Visit note: duct cleaning robot with brush

The customer supplies ventilation cleaning firms and orders in small batches, about 60 robots a year in all. Their crews want a remote-controlled robot that drives through ducts, scrubs them with a rotating brush and shows the work on camera. It is a mid-priced professional tool: price counts, but a robot stuck in a duct costs them more.

**Ducts.** Level sheet-metal ducts, round from 400 to 700 mm, and rectangular. The robot must enter a 400 mm round duct and bring the brush's axis to the middle of a 700 mm one, by remote control, with the brush square to the duct at every height. The brush we supply is for 400 and 450 mm ducts. The crews have larger ones, all on M12 x 1.75.

**Work.** The brush turns at 800 rpm, both ways, and may be pressed with 10 N. The same end must also carry a 0.5 kg nozzle holder, with an air outlet for it on the robot (1/4 inch quick coupling). The tether drags with up to 60 N, and the robot should still make 9 m/min. If it fails, it is hauled out backwards with 300 N.

**What the vans carry.** A control case giving 12 V and 5 A (60 W) through a 25 m tether with a 12-pole M20 connector. A compressor for 400 l/min at 7 bar, and a reel with three air lines on European 7.2 couplings, two of them on a reversing hand valve.

**Handling.** One person lifts it into the duct: 11 kg at most with the brush. The camera is aimed by hand beforehand. Worn treads and brushes are changed at the van with hand tools. Everything gets covered in fine dust.

**Our side.** We have lathes, mills, a press brake, a welding bench and an assembly room. Suppliers nearby do castings, sheet work, mouldings in plastic and rubber, printed parts, gears, springs, plating and anodising.

**Design reasoning**

## What the ducts ask of the robot

In a round duct the wheels stand on the curve. With 280 mm over the tyres, a 400 mm duct has its middle 144 mm and its crown 344 mm above the wheels' lowest line. In a 700 mm duct the middle is at about 322 mm. The brush must therefore travel more than 150 mm in height and stay level.

The other cases are 60 N of tether drag, 10 N on the brush plus a 0.5 kg tool, and 300 N when hauled out.

## The choices that 5 A and a narrow body decide

| Question | Chosen | Rejected, and why |
|---|---|---|
| Brush drive | Air vane motor, 0.11 kW | Electric: 110 W / 12 V = 9.2 A before losses, and the van gives 5 A |
| Brush lift | Parallel links | Single arm: the brush would tilt by the arm's whole 52° |
| Lift drive | Gearmotor and worm gearbox | Air cylinder: needs more air lines and does not hold a height by itself |
| Wheel drive | One motor a side, chains to both axles | A motor on each axle: two in line are 2 x 102.5 = 205 mm long with their terminals, before shafts and bearings, and the chassis is 204 mm wide outside |
| Camera support | Jointed arm on a sliding plate | Fixed post: cannot be aimed for each duct |

## Two motors that pass each other

Each 36 mm planetary gearmotor drives a double sprocket with 10 teeth a row. Two 1/4 inch chains run to 18-tooth sprockets on the axles. Both chassis sides are the same piece, one turned over, with the motor 19.4 mm off the axles' plane. One motor lies low and the other high, with 2.9 mm between them.

The motor gives 1.79 Nm at 1.6 A. Times 1.8, less 5 % in the chains, that is 3 Nm a side, or 3 / 0.075 = 40 N. Both sides pull 80 N at about 11 m/min. The sprocket runs in its own two bearings, so the gearhead's shaft carries torque only. Each axle housing slides to tighten its own chain.

The wheels are 150 mm across. Their hollow backs take the axle housings, which keeps the width at 280 mm. The robot steers by skidding.

## Lifting the brush without tilting it

Four links of 305 mm carry the head. The lower pair turns with the gearbox's cross shaft and the upper pair pivots in a tower behind it. From 2° below level to 50° above, the brush's axis moves from 176 to 421 mm above the floor. At 12° it is at 250 mm, and the tufts, which reach 245 mm, hang clear of a flat floor; lower down they bend on it.

Head, brush and tool come to about 2.1 kg by estimate. With the 10 N load and a level arm, the shaft needs (20.6 + 10) x 0.305 = 9.3 Nm, plus about 0.6 Nm for the links. The motor's 0.48 Nm at its 1 A limit, times 80, with a third passed on by the worm, gives 12.8 Nm. The gearbox is rated at 13 Nm. The worm locks itself, so no brake is needed.

A tension spring pulls 150 N at a lever of 41 mm with the arm down. That is 6.2 Nm of the 6.9 Nm that links, head, brush and tool weigh on the shaft.

The links are 20 x 8 mm, slotted from below to save mass. At a stall each lower link takes about 6 Nm where the slot begins: 6000 / 314 mm³ = 19 MPa, low for 6061-T6, which yields at about 275 MPa.

Two roller switches in the tower end the travel. Each has its own cam and is adjusted from outside.

## A brush head that runs on air

The motor lies in an acetal housing. A separate spindle in two bearings carries the brush, so the motor's shaft is spared its overhang. Brush, tool and pressure load it with 5.9 + 4.9 + 10 = 20.8 N, and the front bearing sees 20.8 x 122 / 22 = 115 N.

A cross pin drives the brush adapter both ways. A cross screw drives the hub, and a locked ball closes the M12 stud, so reversing cannot unscrew the brush. The brush is 490 mm across, with 32 nylon tufts laced into the hub.

## Materials and processes for 60 a year

Only the tyre gets a mould. Other shapes come from bar, plate, sheet or powder.

| Pieces | Material | Process, and what it asks |
|---|---|---|
| Sides, tower, links, motor plates, cams | Aluminium 6061 | Milled; pocket corners take a cutter's radius |
| Axle housings, wheel discs, pivot posts and caps, lamp cups, motor adapter | Aluminium 6061 | Turned; bearing seats in one chucking |
| Axles, cross shafts | Aluminium 7075 | Turned, keyways and squares milled |
| Motor sprockets | Steel C45 | Turned, teeth milled, D bore broached |
| Deck, floor, switch plates | Aluminium 5052 | Laser-cut, flat |
| Top and anchor plates | Stainless 304 | Laser-cut, flat |
| Spindle, brush adapter | Stainless 303 | Turned and drilled out |
| Chassis nose, motor housing, nose cone, camera housing, tower lid, brush hub, ball | Acetal | Turned or milled |
| Tail, chain guards, tube clips | PA12 | Printed from powder; thin shells, no tooling |
| Tyres | Natural rubber | Moulded onto the discs |
| Distribution board | FR4 | Etched |

Motors, gearbox, bearings, seals, chains, axle sprockets, spring, switches, camera module, camera arm and couplings are bought.

## Power, air and pictures past the moving arm

The tether enters the tail, and a board under the deck spreads its cores to motors, switches, lamps and camera. Two 6 mm air tubes leave the deck, run along the far lower link in clips and loop to the head. A third feeds the nozzle coupling. Hoods over the rear chains keep leads and hoses off them.

The camera's arm stands in a curved slot of the anchor plate, which slides 42 mm under a star knob. Its lead unplugs at the deck, so arm and camera come off together.

Air alone would keep the brush turning when the electric power fails. A spring-returned solenoid valve therefore comes with the robot and sits between compressor and hose reel. It passes air only while the control case's 12 V holds it, and vents the lines when a failure or the stop button cuts that. Its relay then stays off until someone presses start, so the brush does not start again by itself. Valve and relay are not in the model yet.

## Building it and changing worn parts

1. Build both sides with hubs, motors and chains, and join them to nose and tail.
2. Fit gearbox, tower and board to the deck, and close the chassis with it.
3. Wire from below and fit the floor on its foam gasket.
4. Build the head on the bench, hang it between the links and hook on the spring with the arm raised.
5. Add wheels, camera and brush.

A wheel comes off with two M5 screws. The brush comes off after the ball's set screw, the ball, the clamp disc and the cross screw.

## Check against the brief

- **Enter a 400 mm duct:** to be tested with the camera arm folded. With the arm off it fits: the highest rigid point is then about 248 mm, under a crown at 344 mm, and the brush bends. Whether the folded camera still sees the brush has to be worked out; if not, it needs a lower mount.
- **Axis to the middle of a 700 mm duct:** met, 421 mm against 322 mm. The supplied brush does not touch that duct's crown; a larger one is needed.
- **Supplied brush in 400 and 450 mm ducts:** to be tested, with speed and balance. In a 400 mm duct the axis stays 232 mm above the bottom, which tufts of 228 mm would miss by 4 mm. They reach 245 mm: the longest strands go 245 - 232 = 13 mm past that bottom and the shortest 3 mm. In a 450 mm duct the longest press on the wall by 245 - 225 = 20 mm.
- **Rectangular ducts:** open until the buyer gives their sizes; the supplied brush reaches 245 mm from its axis.
- **Brush square to the duct:** met over the whole travel: all links are 305 mm long, with pivots 65.2 mm apart at both ends.
- **800 rpm both ways:** to be tested. The motor is rated for it with 340 l/min at 7 bar, but hoses and 6 mm tubes lose some of that pressure.
- **10 N and 0.5 kg:** met by the lift, 9.9 Nm against 12.8 Nm. The balance is to be tested: with the tool about 5 Nm holds the rear wheels down, by estimate, and 10 N x 0.345 m takes 3.5 Nm of it.
- **60 N at 9 m/min:** the drives give 80 N at 11 m/min. At 9.8 kg the tyres need a grip of 60 / 96 = 0.63, to be tested on dusty sheet. If they slip, softer treads are needed; ballast up to 11 kg only brings it to 0.56.
- **Hauling with 300 N:** to be tested with a proof pull. The eye's net section carries only 300 / 120 mm² = 2.5 MPa, but the pull goes on through the tail's shell and its M4 inserts.
- **12 V, 5 A:** not shown: 1.7 + 1.7 + 1 + 0.4 + 0.12 = 4.92 A, if the control case holds those limits. The air valve at the van and its relay take 0.7 W, or 0.06 A, which makes 4.98 A and leaves nothing for tolerance. Wheel limits of 1.6 A would still give 80 N and make it 4.78 A; whether the vans' case can hold them is to be asked of the buyer.
- **11 kg:** met. My budget is 8.6 kg; the pieces add up to about 9.8 kg by estimate.
- **M12, couplings and tether connector:** met with M12 x 1.75, EURO 7.2, 1/4 inch and 12-pole M20. The crews' larger brushes need securing for both directions: the cross screw drives only a hub with an 18 mm bore and a cross hole, and the thread alone unscrews one way. A thin M12 lock nut, still to be added to the pieces, must therefore come with the robot. It goes on the stud before the brush and is tightened against its hub; of the 32 mm of thread its 6 mm and the 5 mm groove for the ball's set screw leave 21 mm for the hub. The hold is to be tested both ways.
- **Changes with hand tools, camera aimed by hand:** met with 2 and 3 mm hex keys and a 7 mm spanner; the camera arm has hand knobs.
- **Dust:** seals and gaskets are in place; to be tested.
- **Price:** not costed.

Weak spots that stay open:

- With the 0.5 kg tool and a level arm, about 27 N of brush drag in reverse may lift the rear wheels, and about 17 N with the arm raised, by estimate. The drag must be measured; if it gets that high, the tail needs ballast.
- The lift has no hard stop. If the lower switch fails, the links meet 3.9° further down, and only the current limit protects the gearbox. Stops at both ends must be added.
- After the stop button or a power failure the brush runs on until the hoses have vented. How long that takes is to be tested; if too long, the lines need quick-exhaust valves near the robot.

design.py (build123d, millimetres) builds the pieces and their assembly, and ends with product, the parts list, where each made piece names the folder of its shop programs. Its other words: bodies: what moves as one, the first standing still; joins: how the copies of a body hold; joints: a tree, each at 0 in the pose drawn; stops: copies that meet at the end of a range; loops: pins that close a linkage; couples: gears, screws, belts and cables; followers: pushed along until they touch; rolls: how it runs on the floor; springs: their two ends; cables: drawn only; order: each copy with the way it comes from, and how far; show: about six seconds of the product at work; along: threaded on before the wire is fixed; yearly: how many are made in a year; spec: the ratings, loads, sizes and flows of such a product; drives: what moves each axis; tools: tool points with their payload. Part 1 of 4:

FILE: design.py
import math

from build123d import *


def sin(degrees):
    return math.sin(math.radians(degrees))


def cos(degrees):
    return math.cos(math.radians(degrees))


def polar(radius, degrees):
    return radius * cos(degrees), radius * sin(degrees)


# ---- Threads and screws
PITCH = {2: 0.4, 3: 0.5, 4: 0.7, 5: 0.8, 6: 1, 10: 1.5, 12: 1.75}
CLEAR = {2: 2.4, 3: 3.4, 4: 4.5, 5: 5.5, 6: 6.6}
SINK = 2.24  # ISO 10642 head, in diameters
CAP_HEAD = {2: (3.8, 1.5), 3: (5.5, 2.5), 4: (7, 3), 5: (8.5, 4), 6: (10, 5)}  # head, key
SMALL_KEY = {3: 2, 4: 2.5, 5: 3, 6: 4}
LEAD, SEAT_LEAD = 0.5, 0.3  # lead-in of bores, spigots and shaft ends, and of milled seats
INSERT_D, INSERT_L = 10, 10  # screw-in brass insert for M6 in acetal
PANEL_PLAY = 0.4  # round the thread of a fitting that a lock nut holds

# ---- Chassis: a wedge with round ends, symmetric about the axles' plane
WIDTH = 280
WHEEL_D, WHEEL_W, WHEELBASE = 150, 28, 231
AXLE_Z = WHEEL_D / 2
AXLES = (-WHEELBASE / 2, WHEELBASE / 2)
SLOPE = 4
NOSE_X, NOSE_R, NOSE_WALL = -149, 36, 8
TAIL_R = 55
TAIL_WALL, TAIL_LEDGE, PORT_WALL, TAIL_BOSS, TAIL_INSERT = 3, 9, 4, 11, (5, 8)
TOW_AT, TOW_EYE_D, TOW_HOLE, TOW_T = (62, -38), 22, 10, 10  # radius and angle of the eye that takes the tether's strain relief
TOW_RIB, TOW_RIB_Y = 10, -18  # a rib inside leads its pull to the floor's ledge
TAIL_X = NOSE_X + (TAIL_R - NOSE_R) / sin(SLOPE)
INNER = 82  # half the width between the sides
SIDE_T = 20
SKIN, RIM, POCKET_R, BAY_R, BAY_STEP = 1.5, 2, 4.5, 4.2, 0.2
HALF_HEIGHT = (NOSE_R - NOSE_X * sin(SLOPE)) / cos(SLOPE)  # at x = 0
DECK_T = 3
DECK_FRONT, DECK_REAR = (x * cos(SLOPE) - HALF_HEIGHT * sin(SLOPE) for x in (NOSE_X, TAIL_X))
SEAM = 0.3
DECK_SCREWS, DECK_SCREW_Y = (-114, -12, 90), 91
LUG_W, LUG_H = 12, 8  # tapped lugs inside the rim
LEDGE, LEDGE_GAP = 11, 0.2  # nose and tail reach under deck and floor
DECK_SEAL_W, DECK_SEAL_T, SEAL_GROOVE = 7.6, 2, (8, 1.4)  # a foam strip in a groove of each ledge, squeezed by the deck
LEDGE_SCREW_AT, LEDGE_INSERT, LEDGE_SPACER_D = (6.5, 32), (4, 5), 6  # from the seam, and y: they hold the floor's ends on the gasket
END_SCREWS = {"nose": [polar(NOSE_R - NOSE_WALL / 2, a) for a in (135, 225)], "tail": [polar(TAIL_R - TAIL_BOSS / 2 - 0.5, a) for a in (50, -50)]}
END_THREAD, END_BOSS = 12, 9
FLOOR_T, GASKET_T, GASKET_W, FLOOR_SPACER_D = 1, 3, 12, 10  # the floor lands on spacers and squeezes the foam by a third
LAMP_Y, LAMP_D, LAMP_BODY, LAMP_SEAT = 39, 30, 26, 3.5
LAMP_FLANGE, LAMP_L, LAMP_FLOOR, WINDOW_T = 3, 11, 2.5, 2
LAMP_WINDOW_D, STAR_D, STAR_T = 26, 20, 1.6
LAMP_WIRES, WIRE_HOLE = [(-9.2, 0), (9.2, 0)], 2.4  # under two notches of the star
TETHER_Y, TETHER_THREAD, TETHER_SEAT = 0, (20, 1.5), 27
AIR_YS, AIR_SEAT = (-30, 32, 62), 21  # brush forward, brush reverse, nozzle
G14, G18 = (13.16, 1.337), (9.73, 0.907)  # ISO 228 G1/4 and G1/8
SPOT_FACE = 2

# ---- Wheel drive: 04C roller chain; z runs outward from a side's inner face
CHAIN_P, ROLLER_D, CHAIN_H, CHAIN_IN, CHAIN_MID, CHAIN_W = 6.35, 3.3, 6, 3.1, 4.8, 6.6
CHAIN_PIN_D, CHAIN_PIN_L, CHAIN_CLIP = 2.3, 7.9, 1  # the connecting link's clip stands out past the pins
MOTOR_TEETH, AXLE_TEETH, TOOTH_W = 10, 18, 2.8
CHAIN_LINKS = (58, 44)  # front, rear
ROWS, TOOTH_TIP = (7.5, -3.5), 1.6  # front, rear
ROLLER_SEAT_R, FLANK_SWEEP = ROLLER_D / 2 + 0.06, 40  # ISO 606 tooth gap


def pitch_radius(teeth):
    return CHAIN_P / 2 / sin(180 / teeth)


def chain_centres(links):
    free = links - (MOTOR_TEETH + AXLE_TEETH) / 2
    return CHAIN_P / 4 * (free + math.sqrt(free**2 - 8 * ((AXLE_TEETH - MOTOR_TEETH) / 2 / math.pi) ** 2))


CENTRES = [chain_centres(links) for links in CHAIN_LINKS]
MOTOR_X = (CENTRES[0] ** 2 - CENTRES[1] ** 2) / (2 * WHEELBASE)
MOTOR_DROP = math.sqrt(CENTRES[1] ** 2 - (AXLES[1] - MOTOR_X) ** 2)  # the sides are one piece turned over, so the motors pass each other
GEARMOTOR_D = 36  # gearbox diameter
GEARMOTOR_MOTOR = 35.8  # motor diameter
GEARMOTOR_GEAR = 39.5  # gearbox length, longer with each stage
GEARMOTOR_CAN = 57  # motor length behind it
GEARMOTOR_ENC = 0  # encoder's length behind the motor, without its plug; 0 without one
GEARMOTOR_SHAFT = 8  # shaft diameter
GEARMOTOR_FLAT = 7  # shaft thickness at the flat
GEARMOTOR_CUT = 15  # length of the flat
GEARMOTOR_E = 20  # shaft length from the front face
GEARMOTOR_BOSS = 22  # centring boss diameter
GEARMOTOR_BH = 2.5  # centring boss height
GEARMOTOR_PCD = 28  # bolt circle
GEARMOTOR_N = 4  # tapped holes
GEARMOTOR_MS = 3  # thread of the holes
GEARMOTOR_DEEP = 7  # depth of the holes
MOTOR_PLATE_T, MOTOR_PLATE_R, MOTOR_LEGS = 9.5, 19, 11.5  # the plate bridges the sprocket on two legs
MOTOR_FACE = -MOTOR_LEGS - MOTOR_PLATE_T
MOTOR_EARS = [(-28, 5), (28, 5)]
EAR_BOSS, EAR_SPIGOT, EAR_THREAD, EAR_BLEND = 10, (7, 1.5), 12, 7
EAR_SEAT_DEPTH, EAR_SLOT = EAR_SPIGOT[1] + 0.5, 7.3  # the front spigot locates the plate; the rear one stands in a slot and keeps it from turning
PINION_D, PINION_BEARING_D, PINION_BEARING_W, PINION_RING_D, PINION_LIP_D = 12, 21, 5, 14.9, 18.5  # 6801: one on each end of the sprocket, so the gearhead's shaft carries torque only
PINION_PRESS, PINION_FLOAT, PINION_COLLAR = 0.01, 0.3, (14.5, 1.5)
PINION_BEARINGS = (-MOTOR_LEGS - PINION_BEARING_W, SIDE_T - SKIN - PINION_FLOAT - PINION_BEARING_W)
PINION_PLAY, PINION_MOUTH, PINION_HOLLOW = 0.06, (9, 1.5), 8.5  # a broached D bore takes the shaft's flat; its round mouth clears the flat's end
AXLE_D, SEAL_LAND = 12, 15
BEARING_D, BEARING_W, RING_D = 24, 6, 15.8  # 6901
LIP_D, SEAL_W, SPACER_D, SPACER_W, SPACER_COLLAR = 21, 5, 15.5, 5, (23.6, 1.6)
CLIP_GROOVE, CLIP_T = (11.5, 1.1), 1  # DIN 471, 12 mm
BORE_GROOVE, BORE_CLIP_T = (25.2, 1.3), 1.2  # DIN 472, 24 mm
SPROCKET_Z = (ROWS[1] - TOOTH_W / 2, ROWS[0] + TOOTH_W / 2)
AXLE_KEY = (4, 8, 2.5)  # DIN 6885: width, length, depth in the shaft
AXLE_BEARINGS = [SPROCKET_Z[1] + SPACER_W + k * (BEARING_W + SPACER_W) for k in (0, 1)]
AXLE_SHOULDER = AXLE_BEARINGS[1] + BEARING_W
HOUSING_D, HOUSING_FLANGE, HOUSING_FLANGE_T, HOUSING_PCD = 29, 55, 3.5, 44
HOUSING_LIP = 1  # holds the inner bearing and stays clear of the spacer's collar
HOUSING_Z = (AXLE_BEARINGS[0] - HOUSING_LIP, AXLE_SHOULDER + 2.4 + SEAL_W)
HOUSING_ANGLES, HOUSING_COVER, HOUSING_EAR, HOUSING_BLEND = (90, 210, 330), 40, 14, 7  # the flange covers its slide and has an ear for each screw
HOUSING_SCREWS = [polar(HOUSING_PCD / 2, a) for a in HOUSING_ANGLES]
TENSION = (-1, 3)  # each housing slides away from the motor and tightens its own chain: 1.6 % of the front one, 2.1 % of the rear
TAKE_UP, SLIDE_PLAY = TENSION[1] - TENSION[0], 0.1
PAD_T, RIB_W = 6.5, 2.5  # pads and ribs on the skin carry the housings and the sprocket's outer bearing
GUARD_WALL, GUARD_ROOM, GUARD_START = 1.5, 3, 16  # the rear chain runs inboard of the side, under a hood that keeps hoses and leads off it
GUARD_BOSS, GUARD_SEAT, GUARD_THREAD = 9, (6.2, 3), 8
GUARD_L, GUARD_RADII = CENTRES[1] + TENSION[1], [pitch_radius(teeth) + CHAIN_H / 2 + GUARD_ROOM for teeth in (MOTOR_TEETH, AXLE_TEETH)]
GUARD_SCREWS = (52, GUARD_L + GUARD_RADII[1] + GUARD_BOSS / 2 + 0.5)  # from the motor: between the chain's runs, and behind the axle

# ---- Wheels
WHEEL_OUT = WIDTH / 2 - INNER
RIM_D, DISH_D, DISH_FLOOR_D, DISH_DEPTH, DISH_STEP, DISH_BLEND = 130, 116, 107, 9.5, 0.4, 3
WEB_T, RIM_WALL, RIM_GROOVE = 2, 1.5, 118  # the tyre is vulcanised on and fills the groove
WHEEL_SCREW_R, PILOT_D, TYRE_EDGE = 13, 10, 2
WHEEL_SEAT = WHEEL_OUT - DISH_DEPTH - WEB_T
AXLE_FLANGE_D, AXLE_FLANGE_T, AXLE_END, AXLE_HOLLOW = 36, 5.5, SPROCKET_Z[0] - 2.6, (5, 50)
WHEEL_ANGLES = (28, 96)  # of the screws' line, front and rear

# ---- Lift: places on the deck are (u to the rear, y, h above it)
GEAR_U, GEAR_H, WORM_H = 31, 40, 70
GEAR_L, GEAR_W, GEAR_TOP, GEAR_HUB_W = 80, 55, 97, 63  # NMRV 030
GEAR_HOLES = [(GEAR_U + du, y) for du in (-27, 27) for y in (-22, 22)]
GEAR_HOLE, GEAR_FOOT, FLANGE_T = 6.5, 5, 4
FLANGE_U, FLANGE_D, FLANGE_PCD, FLANGE_PILOT = -34, 80, 65, 50  # IEC 56 B14
ADAPTER_T, ADAPTER_L, ADAPTER_BOSS, ADAPTER_WEB = 5.5, 14, 55, 4
LIFT_MOTOR_D, LIFT_GEAR_L, LIFT_CAN_L, LIFT_CAP_L = 53, 15, 54, 32
LIFT_BOSS, LIFT_PCD, LIFT_SHAFT, LIFT_SHAFT_L = 26, 36, 9, 36
WORM_KEY, WORM_KEY_Z = (3, 14, 1.8), 27.5  # DIN 6885
UPPER_U, UPPER_H = 92, 63
ARM_L, ARM_ANGLE, LIFT_RANGE = 305, 12, (-14, 38)  # drawn with the tufts just clear of the floor
LINK_H, LINK_T, LINK_Y, EYE_D, LINK_BLEND = 20, 8, 49, 22, 5
LINK_SLOT, LINK_SOLID = (4, 15), (24, 10)  # width and depth of a slot from below; what stays solid beside a pivot and a tapped hole
SHAFT_D, SQUARE, SQUARE_CORNERS = 14, 10, 13.4  # a square at each end, drawn tight into the link by its screw
SHAFT_PLAY, SQUARE_PRESS, SQUARE_SHORT, SHAFT_THREAD, SHAFT_HOLLOW = 0.03, 0.02, 0.3, 14, 44
SHAFT_KEY = (5, 25, 3)  # DIN 6885
LIFT_HUB_D, LIFT_HUB_STEP = 36, EYE_D
LIFT_HUB_BORE = (20, 13)
POST_D, JOURNAL_D, BUSH_WALL, BUSH_FLANGE_T = 20, 12, 1, 1
END_PLAY = 0.15
CAP_D, CAP_T = 20, 4.5
CLIP_AT, CLIP_W, CLIP_TOP, CLIP_TUBES = (108, 134), 18, 19, (7, 14.5)
CLIP_GAP, CLIP_BODY, CLIP_FOOT, CLIP_THREAD = 2.5, 8, 3, 8  # the upper link passes behind the clips, which are screwed to the lower link's underside
SPRING_AT, SPRING_TOWER = 141, (98, -31)
SPRING_WIRE, SPRING_D, SPRING_COILS, HOOK_GAP = 2, 13, 34, 60
SPRING_POST_D, SPRING_POST_H, SPRING_POST_PIN, SPRING_POST_KEY = 8, 17, (6, 9), (4, 2)
HOOK_H, HOOK_HOLE, HOOK_MOUTH = 12, 3.5, 5.5  # the rear hook swings in a cross hole, high enough for the coils to pass tower and top plate
BOBBIN_D, BOBBIN_NECK, BOBBIN_SEAT, BOBBIN_WASHER_T = 12, 7, (4, 9), 1  # the front hook leans 7 to 12 degrees in it

# ---- Tower
TOWER_U = (GEAR_U + GEAR_L / 2 + 0.5, 112)
TOWER_W, TOWER_H, TOWER_BEVEL, LID_T = 86, 94, 8, 10
TOWER_WALL, TOWER_FLOOR, TOWER_FRONT, TOWER_CORNER, ROOF_BOSS, ROOM_R, LID_WALL = 3, 6, 2, 10, 12, 7.5, 2
LID_SCREWS = [(y, h) for y in (-36.5, 36.5) for h in (6.5, 84)]
TOWER_FEET = [(u, y) for u in (80, 104) for y in (-22, 22)]
TOWER_WAY = (92, 0, 17)  # cable way: u, y, diameter
SWITCH_L, SWITCH_H, SWITCH_T, SWITCH_PITCH, SWITCH_TOP = 19.8, 10.2, 6.4, 9.5, 7.3
LEVER_HINGE, LEVER_L, LEVER_SLOPE, LEVER_W, LEVER_SWING, PLUNGER_AT = (-8.6, 7.6), 16, 12.5, 3.6, 10.5, 6
FOLLOWER_R, FOLLOWER_RISE, FOLLOWER_X = 2.4, 3.4, 7  # the lever's roller
SWITCH_FREE, SWITCH_TRIP = 16.8, 14.8  # the roller's top above the mounting holes
LEVERS_PRESSED = (1.5, 0)  # the down switch's roller already stands on its ramp
CAM_R, CAM_LOBE, CAM_GAP, CAM_DWELL = 13, 16, 0.35, 60  # a lobe presses its roller 0.65 past the trip point, of the 0.85 that the switch allows
CAM_T, CAM_Y, CAM_FRONT, CAM_FLAT, CAM_TILT = 8, 30, -9, 12.5, 20
SWITCH_AT = (UPPER_U - FOLLOWER_X, UPPER_H - CAM_R - CAM_GAP - SWITCH_FREE)
SWITCH_PLATE, SWITCH_PLATE_T = ((77, 25), (104, 47)), 5  # one on each wall
SWITCH_PLATE_SCREWS, SWITCH_SET = [(81, 43), (100, 43)], 3  # each switch is set from outside in its own slots above the camera socket, 1.5 up or down
SWITCH_Y = TOWER_W / 2 - TOWER_WALL - SWITCH_PLATE_T - SWITCH_T / 2
REST_W, REST_GAP, GUIDE_PLAY, GUIDE_RELIEF = (52, 42), 0.2, 0.4, 2.2  # the lid props the anchor plate and guides it between two lips

# ---- Top plate, anchor plate, mast and camera
PLATE_T, TOP_PLATE_W, ANCHOR_T, TOP_CORNERS = 3, 56, 3, (1.5, 6)
CLINCH_D, CLINCH_L = 7.1, 6  # a clinched standoff gives the guide pin its thread and its seat
KNOB_NUT_BODY, KNOB_NUT_SHANK = (8.7, 2), (6.4, 0.9)  # diameter, height: an M5 self-clinching nut, which the knob pulls into the top plate from below
TOP_WINDOW = (24, 56, 30)  # under the tongue: u, length, width
TONGUE_W, TONGUE_FRONT = 35, -8
SLOT_Y, SLOT_U, SLOT_W = 9, (20, 62), 5.3
ANCHOR_U, ANCHOR_R, NOTCH_R = 119, 77, 20
ARC_R, ARC_W, ARC_ANGLE = 68, 6.4, 78
KNOB_D, KNOB_H, KNOB_STUD = 30, 19, 8
MAST_STUD, MAST_BALL, BALL_D, SOCKET_L = 35, 56, 12, 17
MAST_LEAN, ELBOW_D, ELBOW_HALF = 31, 26, 9.5
CAMERA_DIP, STANDOFF_L = 6, 18
CAMERA_D, CAMERA_L, CAMERA_CONE, CAMERA_FLAT, CAMERA_FOOT = 68, 26, 8.5, 30, -16
CAMERA_ROOM, CAMERA_FLOOR, LENS_HOLE, MODULE_SCREW_R = 47, -5.5, 15, 11.5
CAMERA_WINDOW_D, CAMERA_WINDOW_SEAT, BACK_T = 20, 4.6, 4
WINDOW_GROOVE = (21, 1.1)  # DIN 472, 20 mm
CAMERA_LAMP_ANGLES, CAMERA_LAMP_Z, CAMERA_LAMP_THREAD, CAMERA_LAMP_D, CAMERA_LAMP_SEAT = (42, 138), -17.5, (10, 1), 14, 33
CAMERA_GLAND_ANGLE, CAMERA_LEAD = 225, 5
BACK_SCREWS = [polar(28, a) for a in (90, 195, 345)]
PLUG_AT, PLUG_THREAD = (98, -71), (12, 1)
NOZZLE_AT = (75, 65)  # between the far links and the chain guard
GROMMETS = [(60, 37), (60, 54), (-50, 2), TOWER_WAY[:2]]  # two air tubes, the lift motor's lead and the switches' leads
GROMMET_HOLE, GROMMET_D, TUBE_D, LIFT_LEAD = 12, 16, 6, 4
BOARD_AT, BOARD_SIZE, BOARD_HOLES, BOARD_T, BOARD_STANDOFF = (-92, 44), (84, 62), (76, 54), 1.6, 10
STANDOFF_HOLE = 4.2
SOCKETS = {"power": (31, 0), "signal": (20, -24), "near motor": (14, -10), "far motor": (14, 6), "lift": (22, 24), "limits": (6, 24), "camera": (-14, 24), "near lamp": (-35, 10), "far lamp": (-35, -10)}  # on the board

# ---- Brush head: z runs forward from within the rear collar, y up
LOWER_PIVOT = (-23.5, 57)  # y, z
HEAD_R, HEAD_TAPER, HEAD_SEAM, SEAM_R, HEAD_FLAT = 34.5, 54, 82, 32.5, 31
FINS, GROOVE_W, GROOVE_R = [7 + 9 * k for k in range(4)], 5, 29.5
COLLAR_Z, BOSS_R, BOSS_BLEND = -3, 23, 10
CHEEK_Z, CHEEK_W = -15, 32  # the collar runs on as a cheek behind each upper post, which has its whole seat on it
HEAD_BOSS = [(19, -24), (22, -21), (BOSS_R, CHEEK_Z)]
SPIGOT_D, SPIGOT_END = 54, 94
AIR_MOTOR_D, AIR_MOTOR_REAR, AIR_LIP_D, PORT_X = 36, -20, 33, 8.5
UPPER_SEAT, LOWER_SEAT = 30, 18
LOCK_AT = (-20, FINS[1] + GROOVE_W / 2)  # the motor's set screw: angle, z
EXHAUST_D = 4
HEAD_RELIEFS = [(53, 23, 45), (48, 69, 85)]  # diameter, from, to: the motor lies on three lands, and its exhaust expands between the first two
CONE_SCREWS, CONE_SCREW_Z = (80, 200, 320), 88.5
CONE_OUTSIDE = [(SEAM_R, HEAD_SEAM), (31, 101), (21, 126), (16, 128), (16, 150.5), (15, 151.5)]
CONE_ROOM, CONE_LIP = 103, 113
SPINDLE_BEARINGS = (115, 137)
SPINDLE_END, TANG_W, SLOT_DEPTH = 98, 4, 10
SPINDLE_TIP, SPINDLE_FLOAT = 169, 0.2
TIP_HOLLOW = (6, 56)  # spindle and brush stud are drilled out to keep the end of the arm light
HEX_AF, HEX_Z, SHANK_D = 22, (152.5, 172), 18
PIN_D, PIN_L, PIN_Z = 4, 20, 162  # the adapter slides on the plain spindle; a cross pin holds it and drives it both ways
HUB_D, HUB_Z, NECK_D, NECK_Z, CROSS_SCREW = 76, (220, 262), 26, 201, (-20, 208)
CROSS_HOLE = 4.2  # a close fit: the screw goes right through and its lock nut pinches the neck on the shank
RECESS_D, DISC_D, DISC_T, DISC_FACE = 53, 48, 2.5, 261.5
HUB_WEB, STUD_HOLE = 5, 12.2
STUD_THREAD = (254, 286)  # the brush connection, M12 x 1.75
NOSE_BALL_D, NOSE_BALL_FLAT, NOSE_BALL_THREAD = 40, 17, 28
BALL_LOCK, BALL_GROOVE = (-120, DISC_FACE + NOSE_BALL_FLAT), (9.5, 5)  # a set screw stands in a groove of the stud, so the ball cannot run off
TUFTS, TUFT_ROWS, TUFT_D, TUFT_DEPTH = 16, (250.5, 240.5), 7, 15
LACING_D = 1  # each tuft is folded over its row's wire, which draws it into its hole
BRUSH_R, TUFT_SWEEPS, TUFT_SPREAD = 245, (15, 55), 22

# ---- Frames
DECK = Pos(0, 0, AXLE_Z + HALF_HEIGHT) * Rot(0, -SLOPE, 0)
FLOOR = Pos(0, 0, AXLE_Z - HALF_HEIGHT) * Rot(180, 0, 0) * Rot(0, -SLOPE, 0)
SIDES = [Pos(0, -INNER, AXLE_Z) * Rot(90, 0, 0), Pos(0, INNER, AXLE_Z) * Rot(-90, 0, 0)]
EDGES = [Pos(0, HALF_HEIGHT) * Rot(0, 0, SLOPE), Pos(0, -HALF_HEIGHT) * Rot(180, 0, 0) * Rot(0, 0, SLOPE)]  # deck and floor in a side's plane
BOTH_WAYS = [Rot(180, 0, 0), Rot(0, 0, 0)]  # near side, far side
ARM_WAY = Vector(-cos(ARM_ANGLE), 0, sin(ARM_ANGLE))
LOWER, UPPER = (Plane((DECK * Pos(u, 0, h)).position, ARM_WAY, (0, 1, 0)).location for u, h in ((GEAR_U, GEAR_H), (UPPER_U, UPPER_H)))
LOWER_FRONT, UPPER_FRONT = LOWER * Pos(ARM_L, 0), UPPER * Pos(ARM_L, 0)
HEAD = Plane(LOWER_FRONT.position + (LOWER_PIVOT[1], 0, -LOWER_PIVOT[0]), (0, -1, 0), (-1, 0, 0)).location
UPPER_PIVOT = tuple((HEAD.inverse() * UPPER_FRONT).position)[1:]


def section(points):
    """Half the section of a round piece, as (radius, z)."""
    with BuildSketch(Plane.XZ) as sketch:
        with BuildLine():
            Polyline(*points, close=True)
        make_face()
    return sketch.sketch


def tapped(d, depth):
    """A blind tapped hole below z = 0, with the tap drill's run-on."""
    with BuildPart() as hole:
        Cylinder(d / 2, depth, align=DOWN)
        Cylinder((d - PITCH[d]) / 2, depth + 3 * PITCH[d], align=DOWN)
    return hole.part


def sunk(d, depth):
    """A clearance hole below z = 0 for a countersunk screw."""
    with BuildPart() as hole:
        revolve(section([(0, 1), (SINK * d / 2 + 1, 1), (CLEAR[d] / 2, (CLEAR[d] - SINK * d) / 2), (CLEAR[d] / 2, -depth), (0, -depth)]), Axis.Z)
    return hole.part


def seat_hole(d, depth):
    """A bore below z = 0 with its lead-in."""
    with BuildPart() as hole:
        Cylinder(d / 2, depth, align=DOWN)
        Cone(d / 2, d / 2 + SEAT_LEAD, SEAT_LEAD, align=DOWN)
    return hole.part


def radial(angle, radius, z):
    """A place on a round piece whose z points outward."""
    return Rot(0, 0, angle) * Pos(radius, 0, z) * Rot(0, 90, 0)


def ring(bore, outside, z0, z1, edge=0.3):
    """Outside and inside outline of a plain ring with broken edges."""
    return ([(outside / 2 - edge, z0), (outside / 2, z0 + edge), (outside / 2, z1 - edge), (outside / 2 - edge, z1)], [(bore / 2, z0), (bore / 2, z1)])


def round_body(outside, inside=None):
    """The section between an outside and an inside outline, both running up z."""
    return section(outside + (inside or [(0, outside[0][1]), (0, outside[-1][1])])[::-1])


FLIP = Rot(180, 0, 0)
UP, DOWN = (Align.CENTER, Align.CENTER, Align.MIN), (Align.CENTER, Align.CENTER, Align.MAX)


# ======== Chassis
def side_outline(inset=0, seat=0):
    """The side's outline, drawn in by inset, with the seats of deck and floor let in by seat."""
    with BuildSketch() as outline:
        with BuildLine():
            a, b = polar(NOSE_R - inset, 90 + SLOPE), polar(TAIL_R - inset, 90 + SLOPE)
            ThreePointArc((NOSE_X + a[0], a[1]), (NOSE_X - NOSE_R + inset, 0), (NOSE_X + a[0], -a[1]))
            Line((NOSE_X + a[0], -a[1]), (TAIL_X + b[0], -b[1]))
            ThreePointArc((TAIL_X + b[0], -b[1]), (TAIL_X + TAIL_R - inset, 0), (TAIL_X + b[0], b[1]))
            Line((TAIL_X + b[0], b[1]), (NOSE_X + a[0], a[1]))
        make_face()
        if seat:
            with Locations(*[edge * Pos((DECK_FRONT + DECK_REAR) / 2, 0) for edge in EDGES]):
                Rectangle(DECK_REAR - DECK_FRONT + 2 * inset, 2 * seat, mode=Mode.SUBTRACT)
    return outline.sketch


SIDE_END_HOLES = [(x + dx, dy) for x, end in ((NOSE_X, "nose"), (TAIL_X, "tail")) for dx, dy in END_SCREWS[end]]
SIDE_PINION = (MOTOR_X, -MOTOR_DROP)
SIDE_EARS = [(MOTOR_X + dx, dy - MOTOR_DROP) for dx, dy in MOTOR_EARS]
SIDE_SLIDES = [(x + math.copysign(sum(TENSION) / 2, x), 0) for x in AXLES]
SIDE_HOUSING_HOLES = [(x + dx, dy) for x, _ in SIDE_SLIDES for dx, dy in HOUSING_SCREWS]
CHAIN_TURNS = [math.degrees(math.atan2(MOTOR_DROP, x - MOTOR_X)) for x in AXLES]
REAR_CHAIN = Pos(*SIDE_PINION) * Rot(0, 0, CHAIN_TURNS[1])
SIDE_GUARD_HOLES = [tuple((REAR_CHAIN * Pos(x, 0)).position)[:2] for x in GUARD_SCREWS]


def side_pocket():
    """The chain case inside a side."""
    with BuildSketch() as pocket:
        add(side_outline(RIM + 0.5, DECK_T + RIM))
        for edge in EDGES:
            with Locations(*[(edge * Pos(u, -DECK_T - LUG_H + LUG_W / 2)).position for u in DECK_SCREWS]):
                Circle(LUG_W / 2, mode=Mode.SUBTRACT)
        with Locations(*SIDE_END_HOLES):
            Circle(END_BOSS / 2, mode=Mode.SUBTRACT)
        offset(amount=-POCKET_R)
        offset(amount=POCKET_R)
        with Locations(*SIDE_EARS):
            Circle(EAR_BOSS / 2, mode=Mode.SUBTRACT)
        with Locations(*SIDE_GUARD_HOLES):
            Circle(GUARD_BOSS / 2, mode=Mode.SUBTRACT)
    return pocket.sketch


def side_bays():
    """What goes down to the skin between pads and ribs."""
    with BuildSketch() as bays:
        add(side_pocket())
        with Locations(*SIDE_SLIDES):
            SlotCenterToCenter(TAKE_UP, HOUSING_D + 2 * RIB_W, mode=Mode.SUBTRACT)
        with Locations(*SIDE_HOUSING_HOLES):
            Circle(END_BOSS / 2, mode=Mode.SUBTRACT)
        with Locations(*SIDE_SLIDES, (MOTOR_X, 0)):
            Rectangle(RIB_W, 2 * TAIL_R, mode=Mode.SUBTRACT)
        with Locations(SIDE_PINION):
            Circle(PINION_BEARING_D / 2 + RIB_W, mode=Mode.SUBTRACT)
            for length, turn in zip((CENTRES[0], GUARD_SCREWS[1]), CHAIN_TURNS):
                Rectangle(length, RIB_W, turn, (Align.MIN, Align.CENTER), mode=Mode.SUBTRACT)
        offset(amount=-BAY_R - BAY_STEP)
        offset(amount=BAY_R)
    return bays.sketch


def housing_slide():
    with BuildSketch() as slot:
        SlotCenterToCenter(TAKE_UP, HOUSING_D + SLIDE_PLAY)
    return slot.sketch


def ear_slot():
    with BuildSketch() as slot:
        with Locations(SIDE_EARS[1]):
            SlotOverall(EAR_SLOT, EAR_SPIGOT[0])
    return slot.sketch


def make_side_plate():
    with BuildPart() as side:
        extrude(side_outline(seat=DECK_T), SIDE_T, dir=(0, 0, 1))
        extrude(side_pocket(), SIDE_T - PAD_T, dir=(0, 0, 1), mode=Mode.SUBTRACT)
        extrude(Pos(0, 0, SIDE_T - PAD_T) * side_bays(), PAD_T - SKIN, dir=(0, 0, 1), mode=Mode.SUBTRACT)
        for place in SIDE_SLIDES:
            extrude(Pos(*place) * housing_slide(), SIDE_T, mode=Mode.SUBTRACT)
        with Locations(*[(x, y, SIDE_T) for x, y in SIDE_HOUSING_HOLES]):
            Cylinder(4 / 2, PAD_T, align=DOWN, mode=Mode.SUBTRACT)
        with Locations(*SIDE_END_HOLES):
            Cylinder(CLEAR[4] / 2, SIDE_T, align=UP, mode=Mode.SUBTRACT)
        with Locations(Pos(*SIDE_PINION, SIDE_T - PAD_T) * FLIP):
            add(seat_hole(PINION_BEARING_D, PAD_T - SKIN), mode=Mode.SUBTRACT)
            Cylinder(PINION_LIP_D / 2, PAD_T - SKIN + 0.5, align=DOWN, mode=Mode.SUBTRACT)
        with Locations(Pos(*SIDE_EARS[0]) * FLIP):
            add(seat_hole(EAR_SPIGOT[0], EAR_SEAT_DEPTH), mode=Mode.SUBTRACT)
        extrude(ear_slot(), EAR_SEAT_DEPTH, mode=Mode.SUBTRACT)
        chamfer(side.edges(Select.LAST).group_by(Axis.Z)[0], SEAT_LEAD)
        with Locations(*[Pos(x, y) * FLIP for x, y in SIDE_EARS]):
            add(tapped(4, EAR_THREAD), mode=Mode.SUBTRACT)
        with Locations(*[Pos(x, y) * FLIP for x, y in SIDE_GUARD_HOLES]):
            add(tapped(3, GUARD_THREAD), mode=Mode.SUBTRACT)
        with Locations(*[Pos(0, 0, DECK_SCREW_Y - INNER) * edge * Pos(u, -DECK_T) * Rot(-90, 0, 0) for edge in EDGES for u in DECK_SCREWS]):
            Cylinder(5 / 2, LUG_H + 1, align=DOWN, mode=Mode.SUBTRACT)
            Cone(5 / 2, 5 / 2 + LEAD, LEAD, align=DOWN, mode=Mode.SUBTRACT)  # clears the foot of a countersunk head
    return side.part


LEDGE_DEPTHS = (DECK_T, DECK_T + LEDGE_GAP)  # under floor and deck


def end_seats(radius):
    """Where floor and deck meet nose or tail: x along them to the rear, y outward."""
    return [flip * Pos(*polar(radius, 90 + SLOPE)) * Rot(0, 0, SLOPE) for flip in BOTH_WAYS]


def end_outline(radius, way):
    """Of nose (way 1) or tail (way -1): half a disc, with a ledge under deck and floor."""
    with BuildSketch() as outline:
        Circle(radius)
        with Locations((way * (LEDGE + radius) - radius * sin(SLOPE), 0)):
            Rectangle(2 * radius, 2 * radius, mode=Mode.SUBTRACT)
        for seat, depth in zip(end_seats(radius), LEDGE_DEPTHS):
            with Locations(seat * Pos(way * LEDGE, 0)):
                Rectangle(2 * LEDGE, 2 * depth, mode=Mode.SUBTRACT)
        with Locations(end_seats(radius)[1] * Pos(way * SEAL_GROOVE[0] / 2, 0)):
            Rectangle(SEAL_GROOVE[0], 2 * (DECK_T + SEAL_GROOVE[1]), mode=Mode.SUBTRACT)
    return outline.sketch


def ledge_holes(radius, way):
    along, across = LEDGE_SCREW_AT
    return [end_seats(radius)[0] * Pos(way * along, -DECK_T, z) * Rot(-90, 0, 0) for z in (-across, across)]


NOSE_HOLES, TAIL_HOLES = ([Pos(x, y) * flip * Pos(0, 0, INNER) for x, y in END_SCREWS[end] for flip in BOTH_WAYS] for end in ("nose", "tail"))
NOSE_LEDGE_HOLES, TAIL_LEDGE_HOLES = ledge_holes(NOSE_R, 1), ledge_holes(TAIL_R, -1)
LAMP_SEATS = [radial(180, NOSE_R - LAMP_SEAT, z) for z in (LAMP_Y, -LAMP_Y)]
TAIL_PORTS = [(-TETHER_Y, TETHER_THREAD, TETHER_SEAT), *[(-y, G14, AIR_SEAT) for y in AIR_YS]]


def make_nose():
    with BuildPart() as nose:
        extrude(end_outline(NOSE_R, 1), INNER, both=True)
        Cylinder(NOSE_R - NOSE_WALL, 2 * INNER, mode=Mode.SUBTRACT)
        with Locations(*NOSE_HOLES):
            add(tapped(4, END_THREAD), mode=Mode.SUBTRACT)
        with Locations(*NOSE_LEDGE_HOLES):
            Cylinder(LEDGE_INSERT[0] / 2, NOSE_WALL, align=DOWN, mode=Mode.SUBTRACT)
        with Locations(*LAMP_SEATS):
            Cylinder(LAMP_D / 2, 2 * LAMP_SEAT, align=UP, mode=Mode.SUBTRACT)
            Cylinder(LAMP_BODY / 2, LAMP_L, align=DOWN, mode=Mode.SUBTRACT)
    return nose.part


def make_tail():
    """A thin shell with a flat inside for the ports' lock nuts, and bosses for heat-set inserts."""
    with BuildPart() as tail:
        extrude(end_outline(TAIL_R, -1), INNER, both=True)
        with BuildSketch() as room:
            Circle(TAIL_R - TAIL_WALL)
            Rectangle(2 * (TAIL_R - SPOT_FACE - PORT_WALL), 2 * TAIL_R, mode=Mode.INTERSECT)
            with GridLocations(0, 2 * TAIL_R, 1, 2):
                Rectangle(TAIL_R, 2 * TAIL_LEDGE, align=(Align.MAX, Align.CENTER), mode=Mode.SUBTRACT)
                Circle(TAIL_LEDGE, mode=Mode.SUBTRACT)
        extrude(amount=INNER, both=True, mode=Mode.SUBTRACT)
        with BuildSketch():  # towing eye and its rib
            Circle(TAIL_R - 1)
            with Locations(Rot(0, 0, TOW_AT[1]) * Pos(TOW_AT[0], 0)):
                Circle(TOW_EYE_D / 2)
                Polygon(polar(TOW_EYE_D / 2, -60), polar(TOW_EYE_D / 2, 60), polar(TOW_EYE_D, 120), polar(TOW_EYE_D, -120), align=None)
                Circle(TOW_HOLE / 2, mode=Mode.SUBTRACT)
            Circle(TAIL_R - TOW_RIB, mode=Mode.SUBTRACT)
            with Locations((0, TOW_RIB_Y)):
                Rectangle(2 * TAIL_R, TAIL_R, align=(Align.MIN, Align.MAX), mode=Mode.INTERSECT)
        extrude(amount=TOW_T / 2, both=True)
        with Locations(*TAIL_LEDGE_HOLES):
            Cylinder(LEDGE_INSERT[0] / 2, TAIL_LEDGE, align=DOWN, mode=Mode.SUBTRACT)
        with Locations(*TAIL_HOLES):
            Cylinder(TAIL_BOSS / 2, END_THREAD + 2, align=DOWN)
            Cylinder(TAIL_INSERT[0] / 2, END_THREAD, align=DOWN, mode=Mode.SUBTRACT)
        for z, (d, _), seat in TAIL_PORTS:
            with Locations(radial(0, TAIL_R - SPOT_FACE, z)):
                Cylinder(seat / 2, 2 * SPOT_FACE, align=UP, mode=Mode.SUBTRACT)
                Cylinder((d + PANEL_PLAY) / 2, 2 * PORT_WALL, align=DOWN, mode=Mode.SUBTRACT)
    return tail.part


COVER_SCREWS = [(u, y) for u in DECK_SCREWS for y in (-DECK_SCREW_Y, DECK_SCREW_Y)]
LEDGE_SCREWS = [(u, y) for u in (DECK_FRONT + LEDGE_SCREW_AT[0], DECK_REAR - LEDGE_SCREW_AT[0]) for y in (-LEDGE_SCREW_AT[1], LEDGE_SCREW_AT[1])]
FLOOR_HOLES = [(COVER_SCREWS, CLEAR[5]), (LEDGE_SCREWS, CLEAR[3])]
BOARD_POSTS = [(BOARD_AT[0] + a * BOARD_HOLES[0] / 2, BOARD_AT[1] + b * BOARD_HOLES[1] / 2) for a in (-1, 1) for b in (-1, 1)]
DECK_HOLES = [(GEAR_HOLES, CLEAR[6]), (TOWER_FEET, CLEAR[4]), (GROMMETS, GROMMET_HOLE), ([PLUG_AT, NOZZLE_AT], PLUG_THREAD[0] + PANEL_PLAY)]


def cover_outline(holes=()):
    """Deck or floor, with its laser-cut holes."""
    with BuildSketch() as cover:
        with Locations(((DECK_FRONT + DECK_REAR) / 2, 0)):
            RectangleRounded(DECK_REAR - DECK_FRONT - 2 * SEAM, 2 * (INNER + SIDE_T), 1)
        for places, d in holes:
            with Locations(*places):
                Circle(d / 2, mode=Mode.SUBTRACT)
    return cover.sketch


def make_deck():
    with BuildPart() as deck:
        extrude(cover_outline(DECK_HOLES), DECK_T)
        with Locations(*[(u, y, DECK_T) for u, y in COVER_SCREWS]):
            add(sunk(5, DECK_T), mode=Mode.SUBTRACT)
        with Locations(*BOARD_POSTS):
            Cylinder(STANDOFF_HOLE / 2, DECK_T, align=UP, mode=Mode.SUBTRACT)
    return deck.part


def make_floor():
    with BuildPart() as floor:
        extrude(cover_outline(FLOOR_HOLES), FLOOR_T)
    return floor.part


def gasket_outline():
    with BuildSketch() as gasket:
        add(cover_outline([(COVER_SCREWS, FLOOR_SPACER_D + 0.2), (LEDGE_SCREWS, LEDGE_SPACER_D + 0.2)]))
        with Locations(((DECK_FRONT + DECK_REAR) / 2, 0)):
            RectangleRounded(DECK_REAR - DECK_FRONT - 2 * GASKET_W, 2 * INNER, 5, mode=Mode.SUBTRACT)
    return gasket.sketch


def make_gasket():
    with BuildPart() as gasket:
        extrude(gasket_outline(), GASKET_T)
    return gasket.part


def deck_seal_outline():
    with BuildSketch() as strip:
        Rectangle(DECK_SEAL_W, 2 * INNER)
    return strip.sketch


def make_deck_seal():
    with BuildPart() as seal:
        extrude(deck_seal_outline(), DECK_SEAL_T)
    return seal.part


LAMP_BACK = LAMP_FLANGE - LAMP_L
LAMP_KNURL = (LAMP_BACK + 1, -2)  # holds the cup when the warm acetal grows
LAMP_CUP = ([(LAMP_BODY / 2 - LEAD, LAMP_BACK), (LAMP_BODY / 2 + 0.04, LAMP_BACK + 1), (LAMP_BODY / 2 + 0.04, 0), (LAMP_D / 2 - 0.1, 0), (LAMP_D / 2 - 0.1, LAMP_FLANGE - LEAD), (LAMP_D / 2 - 0.1 - LEAD, LAMP_FLANGE)],
            [(0, LAMP_BACK), (0, LAMP_BACK + LAMP_FLOOR), (STAR_D / 2 + 0.5, LAMP_BACK + LAMP_FLOOR), (LAMP_WINDOW_D / 2 - 1.2, LAMP_FLANGE - WINDOW_T), (LAMP_WINDOW_D / 2 + 0.15, LAMP_FLANGE - WINDOW_T), (LAMP_WINDOW_D / 2 + 0.15, LAMP_FLANGE)])


def make_lamp_cup():
    with BuildPart() as cup:
        revolve(round_body(*LAMP_CUP), Axis.Z)
        with Locations(*[(x, y, LAMP_BACK) for x, y in LAMP_WIRES]):
            Cylinder(WIRE_HOLE / 2, LAMP_FLOOR, align=UP, mode=Mode.SUBTRACT)
    return cup.part


def make_wire_bush():
    with BuildPart() as bush:
        revolve(round_body([(2, -0.8), (2, 0), (WIRE_HOLE / 2, 0), (WIRE_HOLE / 2, LAMP_FLOOR - 0.2)], [(0.85, -0.8), (0.85, LAMP_FLOOR - 0.2)]), Axis.Z)
    return bush.part


def make_lamp_window():
    with BuildPart() as window:
        Cylinder(LAMP_WINDOW_D / 2, WINDOW_T, align=UP)
    return window.part


def make_lamp_led():
    with BuildPart() as star:
        Cylinder(STAR_D / 2, STAR_T, align=UP)
        with PolarLocations(STAR_D / 2, 6):
            Cylinder(1.6, STAR_T, align=UP, mode=Mode.SUBTRACT)
        with Locations((0, 0, STAR_T)):
            Cylinder(4, 1.2, align=UP)
        with Locations((0, 0, STAR_T + 1.2)):
            Sphere(2.7)
    return star.part


def board_outline():
    with BuildSketch() as outline:
        Rectangle(*BOARD_SIZE)
        with GridLocations(*BOARD_HOLES, 2, 2):
            Circle(3.2 / 2, mode=Mode.SUBTRACT)
    return outline.sketch


def make_board():
    with BuildPart() as board:
        extrude(board_outline(), BOARD_T)
    return board.part


# ======== Wheels and their drive
def bearing_bore(seat, shoulder, end):
    """A 6901 pair's bore from its lip to its mouth, with the DIN 472 groove behind the seal's seat."""
    r, groove = BEARING_D / 2, BORE_GROOVE[0] / 2
    return [(LIP_D / 2, seat), (r, seat), (r, shoulder), (groove, shoulder), (groove, shoulder + BORE_GROOVE[1]), (r, shoulder + BORE_GROOVE[1]), (r, end - LEAD), (r + 0.3, end)]


HOUSING = ([(HOUSING_D / 2 - LEAD, HOUSING_Z[0]), (HOUSING_D / 2 - 0.03, HOUSING_Z[0] + LEAD), (HOUSING_D / 2 - 0.03, SIDE_T), (HOUSING_FLANGE / 2, SIDE_T), (HOUSING_FLANGE / 2, SIDE_T + HOUSING_FLANGE_T),
            (HOUSING_D / 2, SIDE_T + HOUSING_FLANGE_T), (HOUSING_D / 2, HOUSING_Z[1] - LEAD), (HOUSING_D / 2 - LEAD, HOUSING_Z[1])],
           [(LIP_D / 2, HOUSING_Z[0]), *bearing_bore(AXLE_BEARINGS[0], AXLE_SHOULDER, HOUSING_Z[1])])


def housing_slots():
    with BuildSketch() as slots:
        with Locations(*HOUSING_SCREWS):
            SlotCenterToCenter(TAKE_UP, CLEAR[4])
    return slots.sketch


def housing_flange():
    with BuildSketch() as flange:
        Circle(HOUSING_COVER / 2)
        for angle in HOUSING_ANGLES:
            Rectangle(HOUSING_FLANGE, HOUSING_EAR, angle, (Align.MIN, Align.CENTER))
        fillet([v for v in flange.vertices() if math.hypot(v.X, v.Y) < HOUSING_FLANGE / 2], HOUSING_BLEND)
        Circle(HOUSING_FLANGE / 2, mode=Mode.INTERSECT)
    return flange.sketch


def make_bearing_housing():
    with BuildPart() as housing:
        revolve(round_body(*HOUSING), Axis.Z)
        extrude(housing_flange(), HOUSING_Z[1], dir=(0, 0, 1), mode=Mode.INTERSECT)
        extrude(Pos(0, 0, SIDE_T) * housing_slots(), HOUSING_FLANGE_T, mode=Mode.SUBTRACT)
    return housing.part


AXLE_GROOVE = SPROCKET_Z[0] - CLIP_GROOVE[1]
AXLE = [(AXLE_D / 2 - LEAD, AXLE_END), (AXLE_D / 2, AXLE_END + LEAD), (AXLE_D / 2, AXLE_SHOULDER), (SEAL_LAND / 2 - LEAD, AXLE_SHOULDER), (SEAL_LAND / 2, AXLE_SHOULDER + 1.5),
        (SEAL_LAND / 2, WHEEL_SEAT - AXLE_FLANGE_T), (AXLE_FLANGE_D / 2, WHEEL_SEAT - AXLE_FLANGE_T), (AXLE_FLANGE_D / 2, WHEEL_SEAT),
        (PILOT_D / 2 - 0.03, WHEEL_SEAT), (PILOT_D / 2 - 0.03, WHEEL_SEAT + WEB_T - LEAD), (PILOT_D / 2 - LEAD, WHEEL_SEAT + WEB_T)]
AXLE_KEY_Z = sum(SPROCKET_Z) / 2
WHEEL_SCREWS = [(-WHEEL_SCREW_R, 0), (WHEEL_SCREW_R, 0)]


def keyway(key):
    with BuildSketch() as slot:
        SlotOverall(key[1], key[0])
    return slot.sketch


def make_axle():
    with BuildPart() as axle:
        revolve(round_body(AXLE), Axis.Z)
        revolve(round_body(*ring(CLIP_GROOVE[0], 2 * AXLE_D, AXLE_GROOVE, SPROCKET_Z[0])), Axis.Z, mode=Mode.SUBTRACT)
        extrude(radial(0, AXLE_D / 2 - AXLE_KEY[2], AXLE_KEY_Z) * keyway(AXLE_KEY), AXLE_KEY[0], mode=Mode.SUBTRACT)
        with Locations((0, 0, AXLE_END)):
            Cylinder(AXLE_HOLLOW[0] / 2, AXLE_HOLLOW[1], align=UP, mode=Mode.SUBTRACT)
        with Locations(*[(x, y, WHEEL_SEAT) for x, y in WHEEL_SCREWS]):
            Cylinder(5 / 2, AXLE_FLANGE_T, align=DOWN, mode=Mode.SUBTRACT)
    return axle.part


def spacer_outline(length):
    """The collar keeps the spacer in line in the bearings' bore until the shaft is in."""
    sleeve, bore = ring(0, SPACER_D, 0, length)[0], AXLE_D / 2 + 0.05
    collar = ring(0, SPACER_COLLAR[0], (length - SPACER_COLLAR[1]) / 2, (length + SPACER_COLLAR[1]) / 2)[0]
    return ([*sleeve[:2], (SPACER_D / 2, collar[0][1]), *collar, (SPACER_D / 2, collar[-1][1]), *sleeve[2:]],
            [(bore + SEAT_LEAD, 0), (bore, SEAT_LEAD), (bore, length - SEAT_LEAD), (bore + SEAT_LEAD, length)])


def make_spacer(length=SPACER_W):
    with BuildPart() as spacer:
        revolve(round_body(*spacer_outline(length)), Axis.Z)
    return spacer.part


WEB_Z = WHEEL_W - DISH_DEPTH - WEB_T
DISH_Z, DISH_R = WEB_Z + WEB_T, DISH_D / 2 - LEAD
RIM_GROOVE_Z = (DISH_Z, WHEEL_W - RIM_WALL)
WHEEL_OUTSIDE = [(RIM_D / 2, 0), (RIM_D / 2, WHEEL_W)]
WHEEL_BACK = [(RIM_D / 2 - RIM_WALL, 0), (RIM_D / 2 - RIM_WALL, WEB_Z), (PILOT_D / 2, WEB_Z)]
DISH_CORNER = (DISH_R, DISH_Z + DISH_STEP)
WHEEL_DISH = [(PILOT_D / 2, DISH_Z), (DISH_FLOOR_D / 2, DISH_Z), (DISH_FLOOR_D / 2 + DISH_STEP, DISH_Z + DISH_STEP), DISH_CORNER, (DISH_R, WHEEL_W - LEAD), (DISH_D / 2, WHEEL_W)]


def rim_groove():
    return round_body(*ring(RIM_GROOVE, RIM_D + 2, *RIM_GROOVE_Z))


def make_wheel_disc():
    with BuildPart() as disc:
        revolve(round_body(WHEEL_OUTSIDE, WHEEL_BACK + WHEEL_DISH), Axis.Z)
        fillet([e for e in disc.edges().filter_by(GeomType.CIRCLE) if math.dist((e.radius, e.arc_center.Z), DISH_CORNER) < 0.01], DISH_BLEND)
        revolve(rim_groove(), Axis.Z, mode=Mode.SUBTRACT)
        with Locations(*WHEEL_SCREWS):
            Cylinder(CLEAR[5] / 2, WHEEL_W, align=UP, mode=Mode.SUBTRACT)
    return disc.part


def make_tyre():
    with BuildPart() as tyre:
        Cylinder(WHEEL_D / 2, WHEEL_W, align=UP)
        fillet(tyre.edges().filter_by(GeomType.CIRCLE), TYRE_EDGE)
        Cylinder(RIM_D / 2, WHEEL_W, align=UP, mode=Mode.SUBTRACT)
        revolve(rim_groove(), Axis.Z)
    return tyre.part


MOTOR_SCREWS = [polar(GEARMOTOR_PCD / 2, a) for a in (45, 135, 225, 315)]

MOTOR_REGISTER = (GEARMOTOR_BOSS + 0.4, GEARMOTOR_BH + 0.2)  # loose: the sprocket centres the motor by its shaft, and the key then reaches the screws past the teeth
SPIGOT_PLAY = 0.03


def motor_plate_outline():
    with BuildSketch() as plate:
        Circle(MOTOR_PLATE_R)
        with Locations((0, MOTOR_EARS[0][1])):
            SlotCenterToCenter(math.dist(*MOTOR_EARS), EAR_BOSS + 2)
        fillet([v for v in plate.vertices() if abs(math.hypot(v.X, v.Y) - MOTOR_PLATE_R) < 0.01], EAR_BLEND)
    return plate.sketch


def make_motor_plate():
    """Origin on the side's inner face."""
    with BuildPart() as plate:
        extrude(Pos(0, 0, MOTOR_FACE) * motor_plate_outline(), MOTOR_PLATE_T)
        with Locations(*MOTOR_EARS):
            Cylinder(EAR_BOSS / 2, MOTOR_LEGS, align=DOWN)
            Cylinder((EAR_SPIGOT[0] - SPIGOT_PLAY) / 2, EAR_SPIGOT[1], align=UP)
            Hole(CLEAR[4] / 2)
        with Locations((0, 0, -MOTOR_LEGS)):
            add(seat_hole(PINION_BEARING_D, PINION_BEARING_W), mode=Mode.SUBTRACT)
            Hole(PINION_LIP_D / 2)
            with Locations(*MOTOR_SCREWS):
                Hole(CLEAR[3] / 2)
        with Locations((0, 0, MOTOR_FACE)):
            Cylinder(MOTOR_REGISTER[0] / 2, MOTOR_REGISTER[1], align=UP, mode=Mode.SUBTRACT)
    return plate.part


def make_gearmotor_gearbox():
    with BuildPart() as box:
        with Locations((0, 0, -GEARMOTOR_GEAR / 2)):
            Cylinder(GEARMOTOR_D / 2, GEARMOTOR_GEAR)
        chamfer(box.edges(), 0.4)
        with BuildSketch(Plane.XY.offset(-GEARMOTOR_DEEP - 1), Plane.XY.offset(2 - GEARMOTOR_GEAR)):
            Circle(GEARMOTOR_D / 2)
            Circle(GEARMOTOR_D / 2 - 0.4, mode=Mode.SUBTRACT)
        extrude(amount=0.5, mode=Mode.SUBTRACT)  # joints of front cover, ring gear and motor flange
        with Locations((0, 0, GEARMOTOR_BH / 2)):
            Cylinder(GEARMOTOR_BOSS / 2, GEARMOTOR_BH)
        with PolarLocations(GEARMOTOR_PCD / 2, GEARMOTOR_N, 45):
            Cylinder(GEARMOTOR_MS / 2, 2 * GEARMOTOR_DEEP, mode=Mode.SUBTRACT)
        Cylinder(GEARMOTOR_SHAFT / 2 + 0.1, 2 * GEARMOTOR_DEEP, mode=Mode.SUBTRACT)
    return box.part


def make_gearmotor_motor():
    end = -GEARMOTOR_GEAR - GEARMOTOR_CAN
    with BuildPart() as motor:
        with Locations((0, 0, end + GEARMOTOR_CAN / 2)):
            Cylinder(GEARMOTOR_MOTOR / 2, GEARMOTOR_CAN)
        fillet(motor.edges().group_by(Axis.Z)[0], GEARMOTOR_MOTOR * 0.03)
        with Locations((0, 0, end + GEARMOTOR_CAN * 0.45)):
            Cylinder(GEARMOTOR_MOTOR / 2 + 0.08, GEARMOTOR_CAN * 0.6)  # flux ring rolled round the can
        if GEARMOTOR_ENC:
            with Locations((0, 0, end - GEARMOTOR_ENC / 2)):
                Cylinder(GEARMOTOR_MOTOR * 0.45, GEARMOTOR_ENC)  # encoder under its cap
            with Locations((0, -GEARMOTOR_MOTOR * 0.2, end - GEARMOTOR_ENC - 2)):
                Box(15, 5, 5)  # six-way plug
            with Locations((0, -GEARMOTOR_MOTOR * 0.2, end - GEARMOTOR_ENC - 3)):
                Box(13, 3.6, 4, mode=Mode.SUBTRACT)
        else:
            with Locations((0, 0, end - 1)):
                Cylinder(GEARMOTOR_MOTOR * 0.16, 2)  # rear bearing
            with Locations((GEARMOTOR_MOTOR * 0.33, 0, end - 2.5), (-GEARMOTOR_MOTOR * 0.33, 0, end - 2.5)):
                Box(0.5, GEARMOTOR_MOTOR * 0.09, 7)  # terminals
    return motor.part


def make_gearmotor_shaft():
    with BuildPart() as shaft:
        with Locations((0, 0, (GEARMOTOR_E - GEARMOTOR_DEEP) / 2)):
            Cylinder(GEARMOTOR_SHAFT / 2, GEARMOTOR_E + GEARMOTOR_DEEP)
        chamfer(shaft.edges().group_by(Axis.Z)[-1], 0.4)
        with Locations((GEARMOTOR_FLAT, 0, GEARMOTOR_E - GEARMOTOR_CUT / 2)):
            Box(GEARMOTOR_SHAFT, GEARMOTOR_SHAFT, GEARMOTOR_CUT, mode=Mode.SUBTRACT)  # the flat
    return shaft.part


def tooth_gap(teeth):
    """ISO 606: the roller's seat about the origin, and two convex flanks that open toward +x."""
    seating, flank_r = 130 - 90 / teeth, 0.15 * ROLLER_D * (teeth + 2)
    with BuildSketch() as gap:
        with BuildLine():
            seat = CenterArc((0, 0), ROLLER_SEAT_R, 180 - seating / 2, seating)
            upper = JernArc(seat @ 0, -(seat % 0), flank_r, FLANK_SWEEP)
            lower = JernArc(seat @ 1, seat % 1, flank_r, -FLANK_SWEEP)
            Line(upper @ 1, lower @ 1)
        make_face()
    return gap.sketch


def toothed(teeth):
    """A sprocket's outline for 04C chain, with a gap on +x."""
    r = pitch_radius(teeth)
    with BuildSketch() as wheel:
        Circle(r + TOOTH_TIP)
        with PolarLocations(r, teeth):
            add(tooth_gap(teeth), mode=Mode.SUBTRACT)
    return wheel.sketch


def make_axle_sprocket():
    length = SPROCKET_Z[1] - SPROCKET_Z[0]
    with BuildPart() as sprocket:
        extrude(toothed(AXLE_TEETH), TOOTH_W)
        Cylinder(10, length, align=UP)
        Cylinder(AXLE_D / 2 + 0.01, length, align=UP, mode=Mode.SUBTRACT)
        Box(AXLE_D / 2 + 1.8, AXLE_KEY[0], length, align=(Align.MIN, Align.CENTER, Align.MIN), mode=Mode.SUBTRACT)
    return sprocket.part


PINION_ENDS, PINION_SHOULDERS = (PINION_BEARINGS[0], PINION_BEARINGS[1] + PINION_BEARING_W), (-MOTOR_LEGS, PINION_BEARINGS[1])
PINION_NECK = (PINION_SHOULDERS[0] + PINION_COLLAR[1], PINION_SHOULDERS[1] - PINION_COLLAR[1])
PINION_BORE_END = MOTOR_FACE + GEARMOTOR_E + 1
PINION_R, PINION_COLLAR_R = (PINION_D + PINION_PRESS) / 2, PINION_COLLAR[0] / 2
PINION = [(PINION_R - SEAT_LEAD, PINION_ENDS[0]), (PINION_R, PINION_ENDS[0] + LEAD), (PINION_R, PINION_SHOULDERS[0]), (PINION_COLLAR_R, PINION_SHOULDERS[0]),
          (PINION_COLLAR_R, PINION_SHOULDERS[1]), (PINION_R, PINION_SHOULDERS[1]), (PINION_R, PINION_ENDS[1] - LEAD), (PINION_R - SEAT_LEAD, PINION_ENDS[1])]


def pinion_bore():
    with BuildSketch() as bore:
        Circle((GEARMOTOR_SHAFT + PINION_PLAY) / 2)
        with Locations((GEARMOTOR_FLAT + PINION_PLAY / 2, 0)):
            Rectangle(GEARMOTOR_SHAFT, GEARMOTOR_SHAFT, mode=Mode.SUBTRACT)
    return bore.sketch


def make_motor_sprocket():
    with BuildPart() as sprocket:
        revolve(round_body(PINION), Axis.Z)
        revolve(round_body(*ring(PINION_D, 2 * PINION_D, *PINION_NECK)), Axis.Z, mode=Mode.SUBTRACT)
        for row in ROWS:
            extrude(Pos(0, 0, row - TOOTH_W / 2) * toothed(MOTOR_TEETH), TOOTH_W)
        extrude(pinion_bore(), PINION_ENDS[1], both=True, mode=Mode.SUBTRACT)
        with Locations((0, 0, PINION_ENDS[0])):
            Cylinder(PINION_MOUTH[0] / 2, PINION_MOUTH[1], align=UP, mode=Mode.SUBTRACT)
        with Locations((0, 0, PINION_BORE_END)):
            Cylinder(PINION_HOLLOW / 2, SIDE_T, align=UP, mode=Mode.SUBTRACT)
    return sprocket.part


def chain_pins(k):
    """The pins of chain k round the motor's sprocket (origin) and the axle's (on +x), and the angle of a gap of the latter."""
    r1, r2, far = pitch_radius(MOTOR_TEETH), pitch_radius(AXLE_TEETH), CENTRES[k]
    lean = math.degrees(math.asin((r2 - r1) / far))
    step1, step2 = 360 / MOTOR_TEETH, 360 / AXLE_TEETH
    wrap1, wrap2 = (180 - 2 * lean) / step1, (180 + 2 * lean) / step2
    run = (CHAIN_LINKS[k] - wrap1 - wrap2) / 2
    start = (-CHAIN_TURNS[k] - 90 - lean) % step1 / step1
    on1 = lambda s: Vector(*polar(r1, 90 + lean + s * step1))
    on2 = lambda s: Vector(far, 0) + Vector(*polar(r2, -90 - lean + s * step2))
    pins = []
    for s in (start + i for i in range(CHAIN_LINKS[k])):
        if s < wrap1:
            pins.append(on1(s))
        elif s < wrap1 + run:
            pins.append(on1(wrap1) + (on2(0) - on1(wrap1)) * ((s - wrap1) / run))
        elif s < wrap1 + run + wrap2:
            pins.append(on2(s - wrap1 - run))
        else:
            pins.append(on2(wrap2) + (on1(0) - on2(wrap2)) * ((s - wrap1 - run - wrap2) / run))
    return pins, CHAIN_TURNS[k] - 90 - lean + (start - wrap1 - run) % 1 * step2
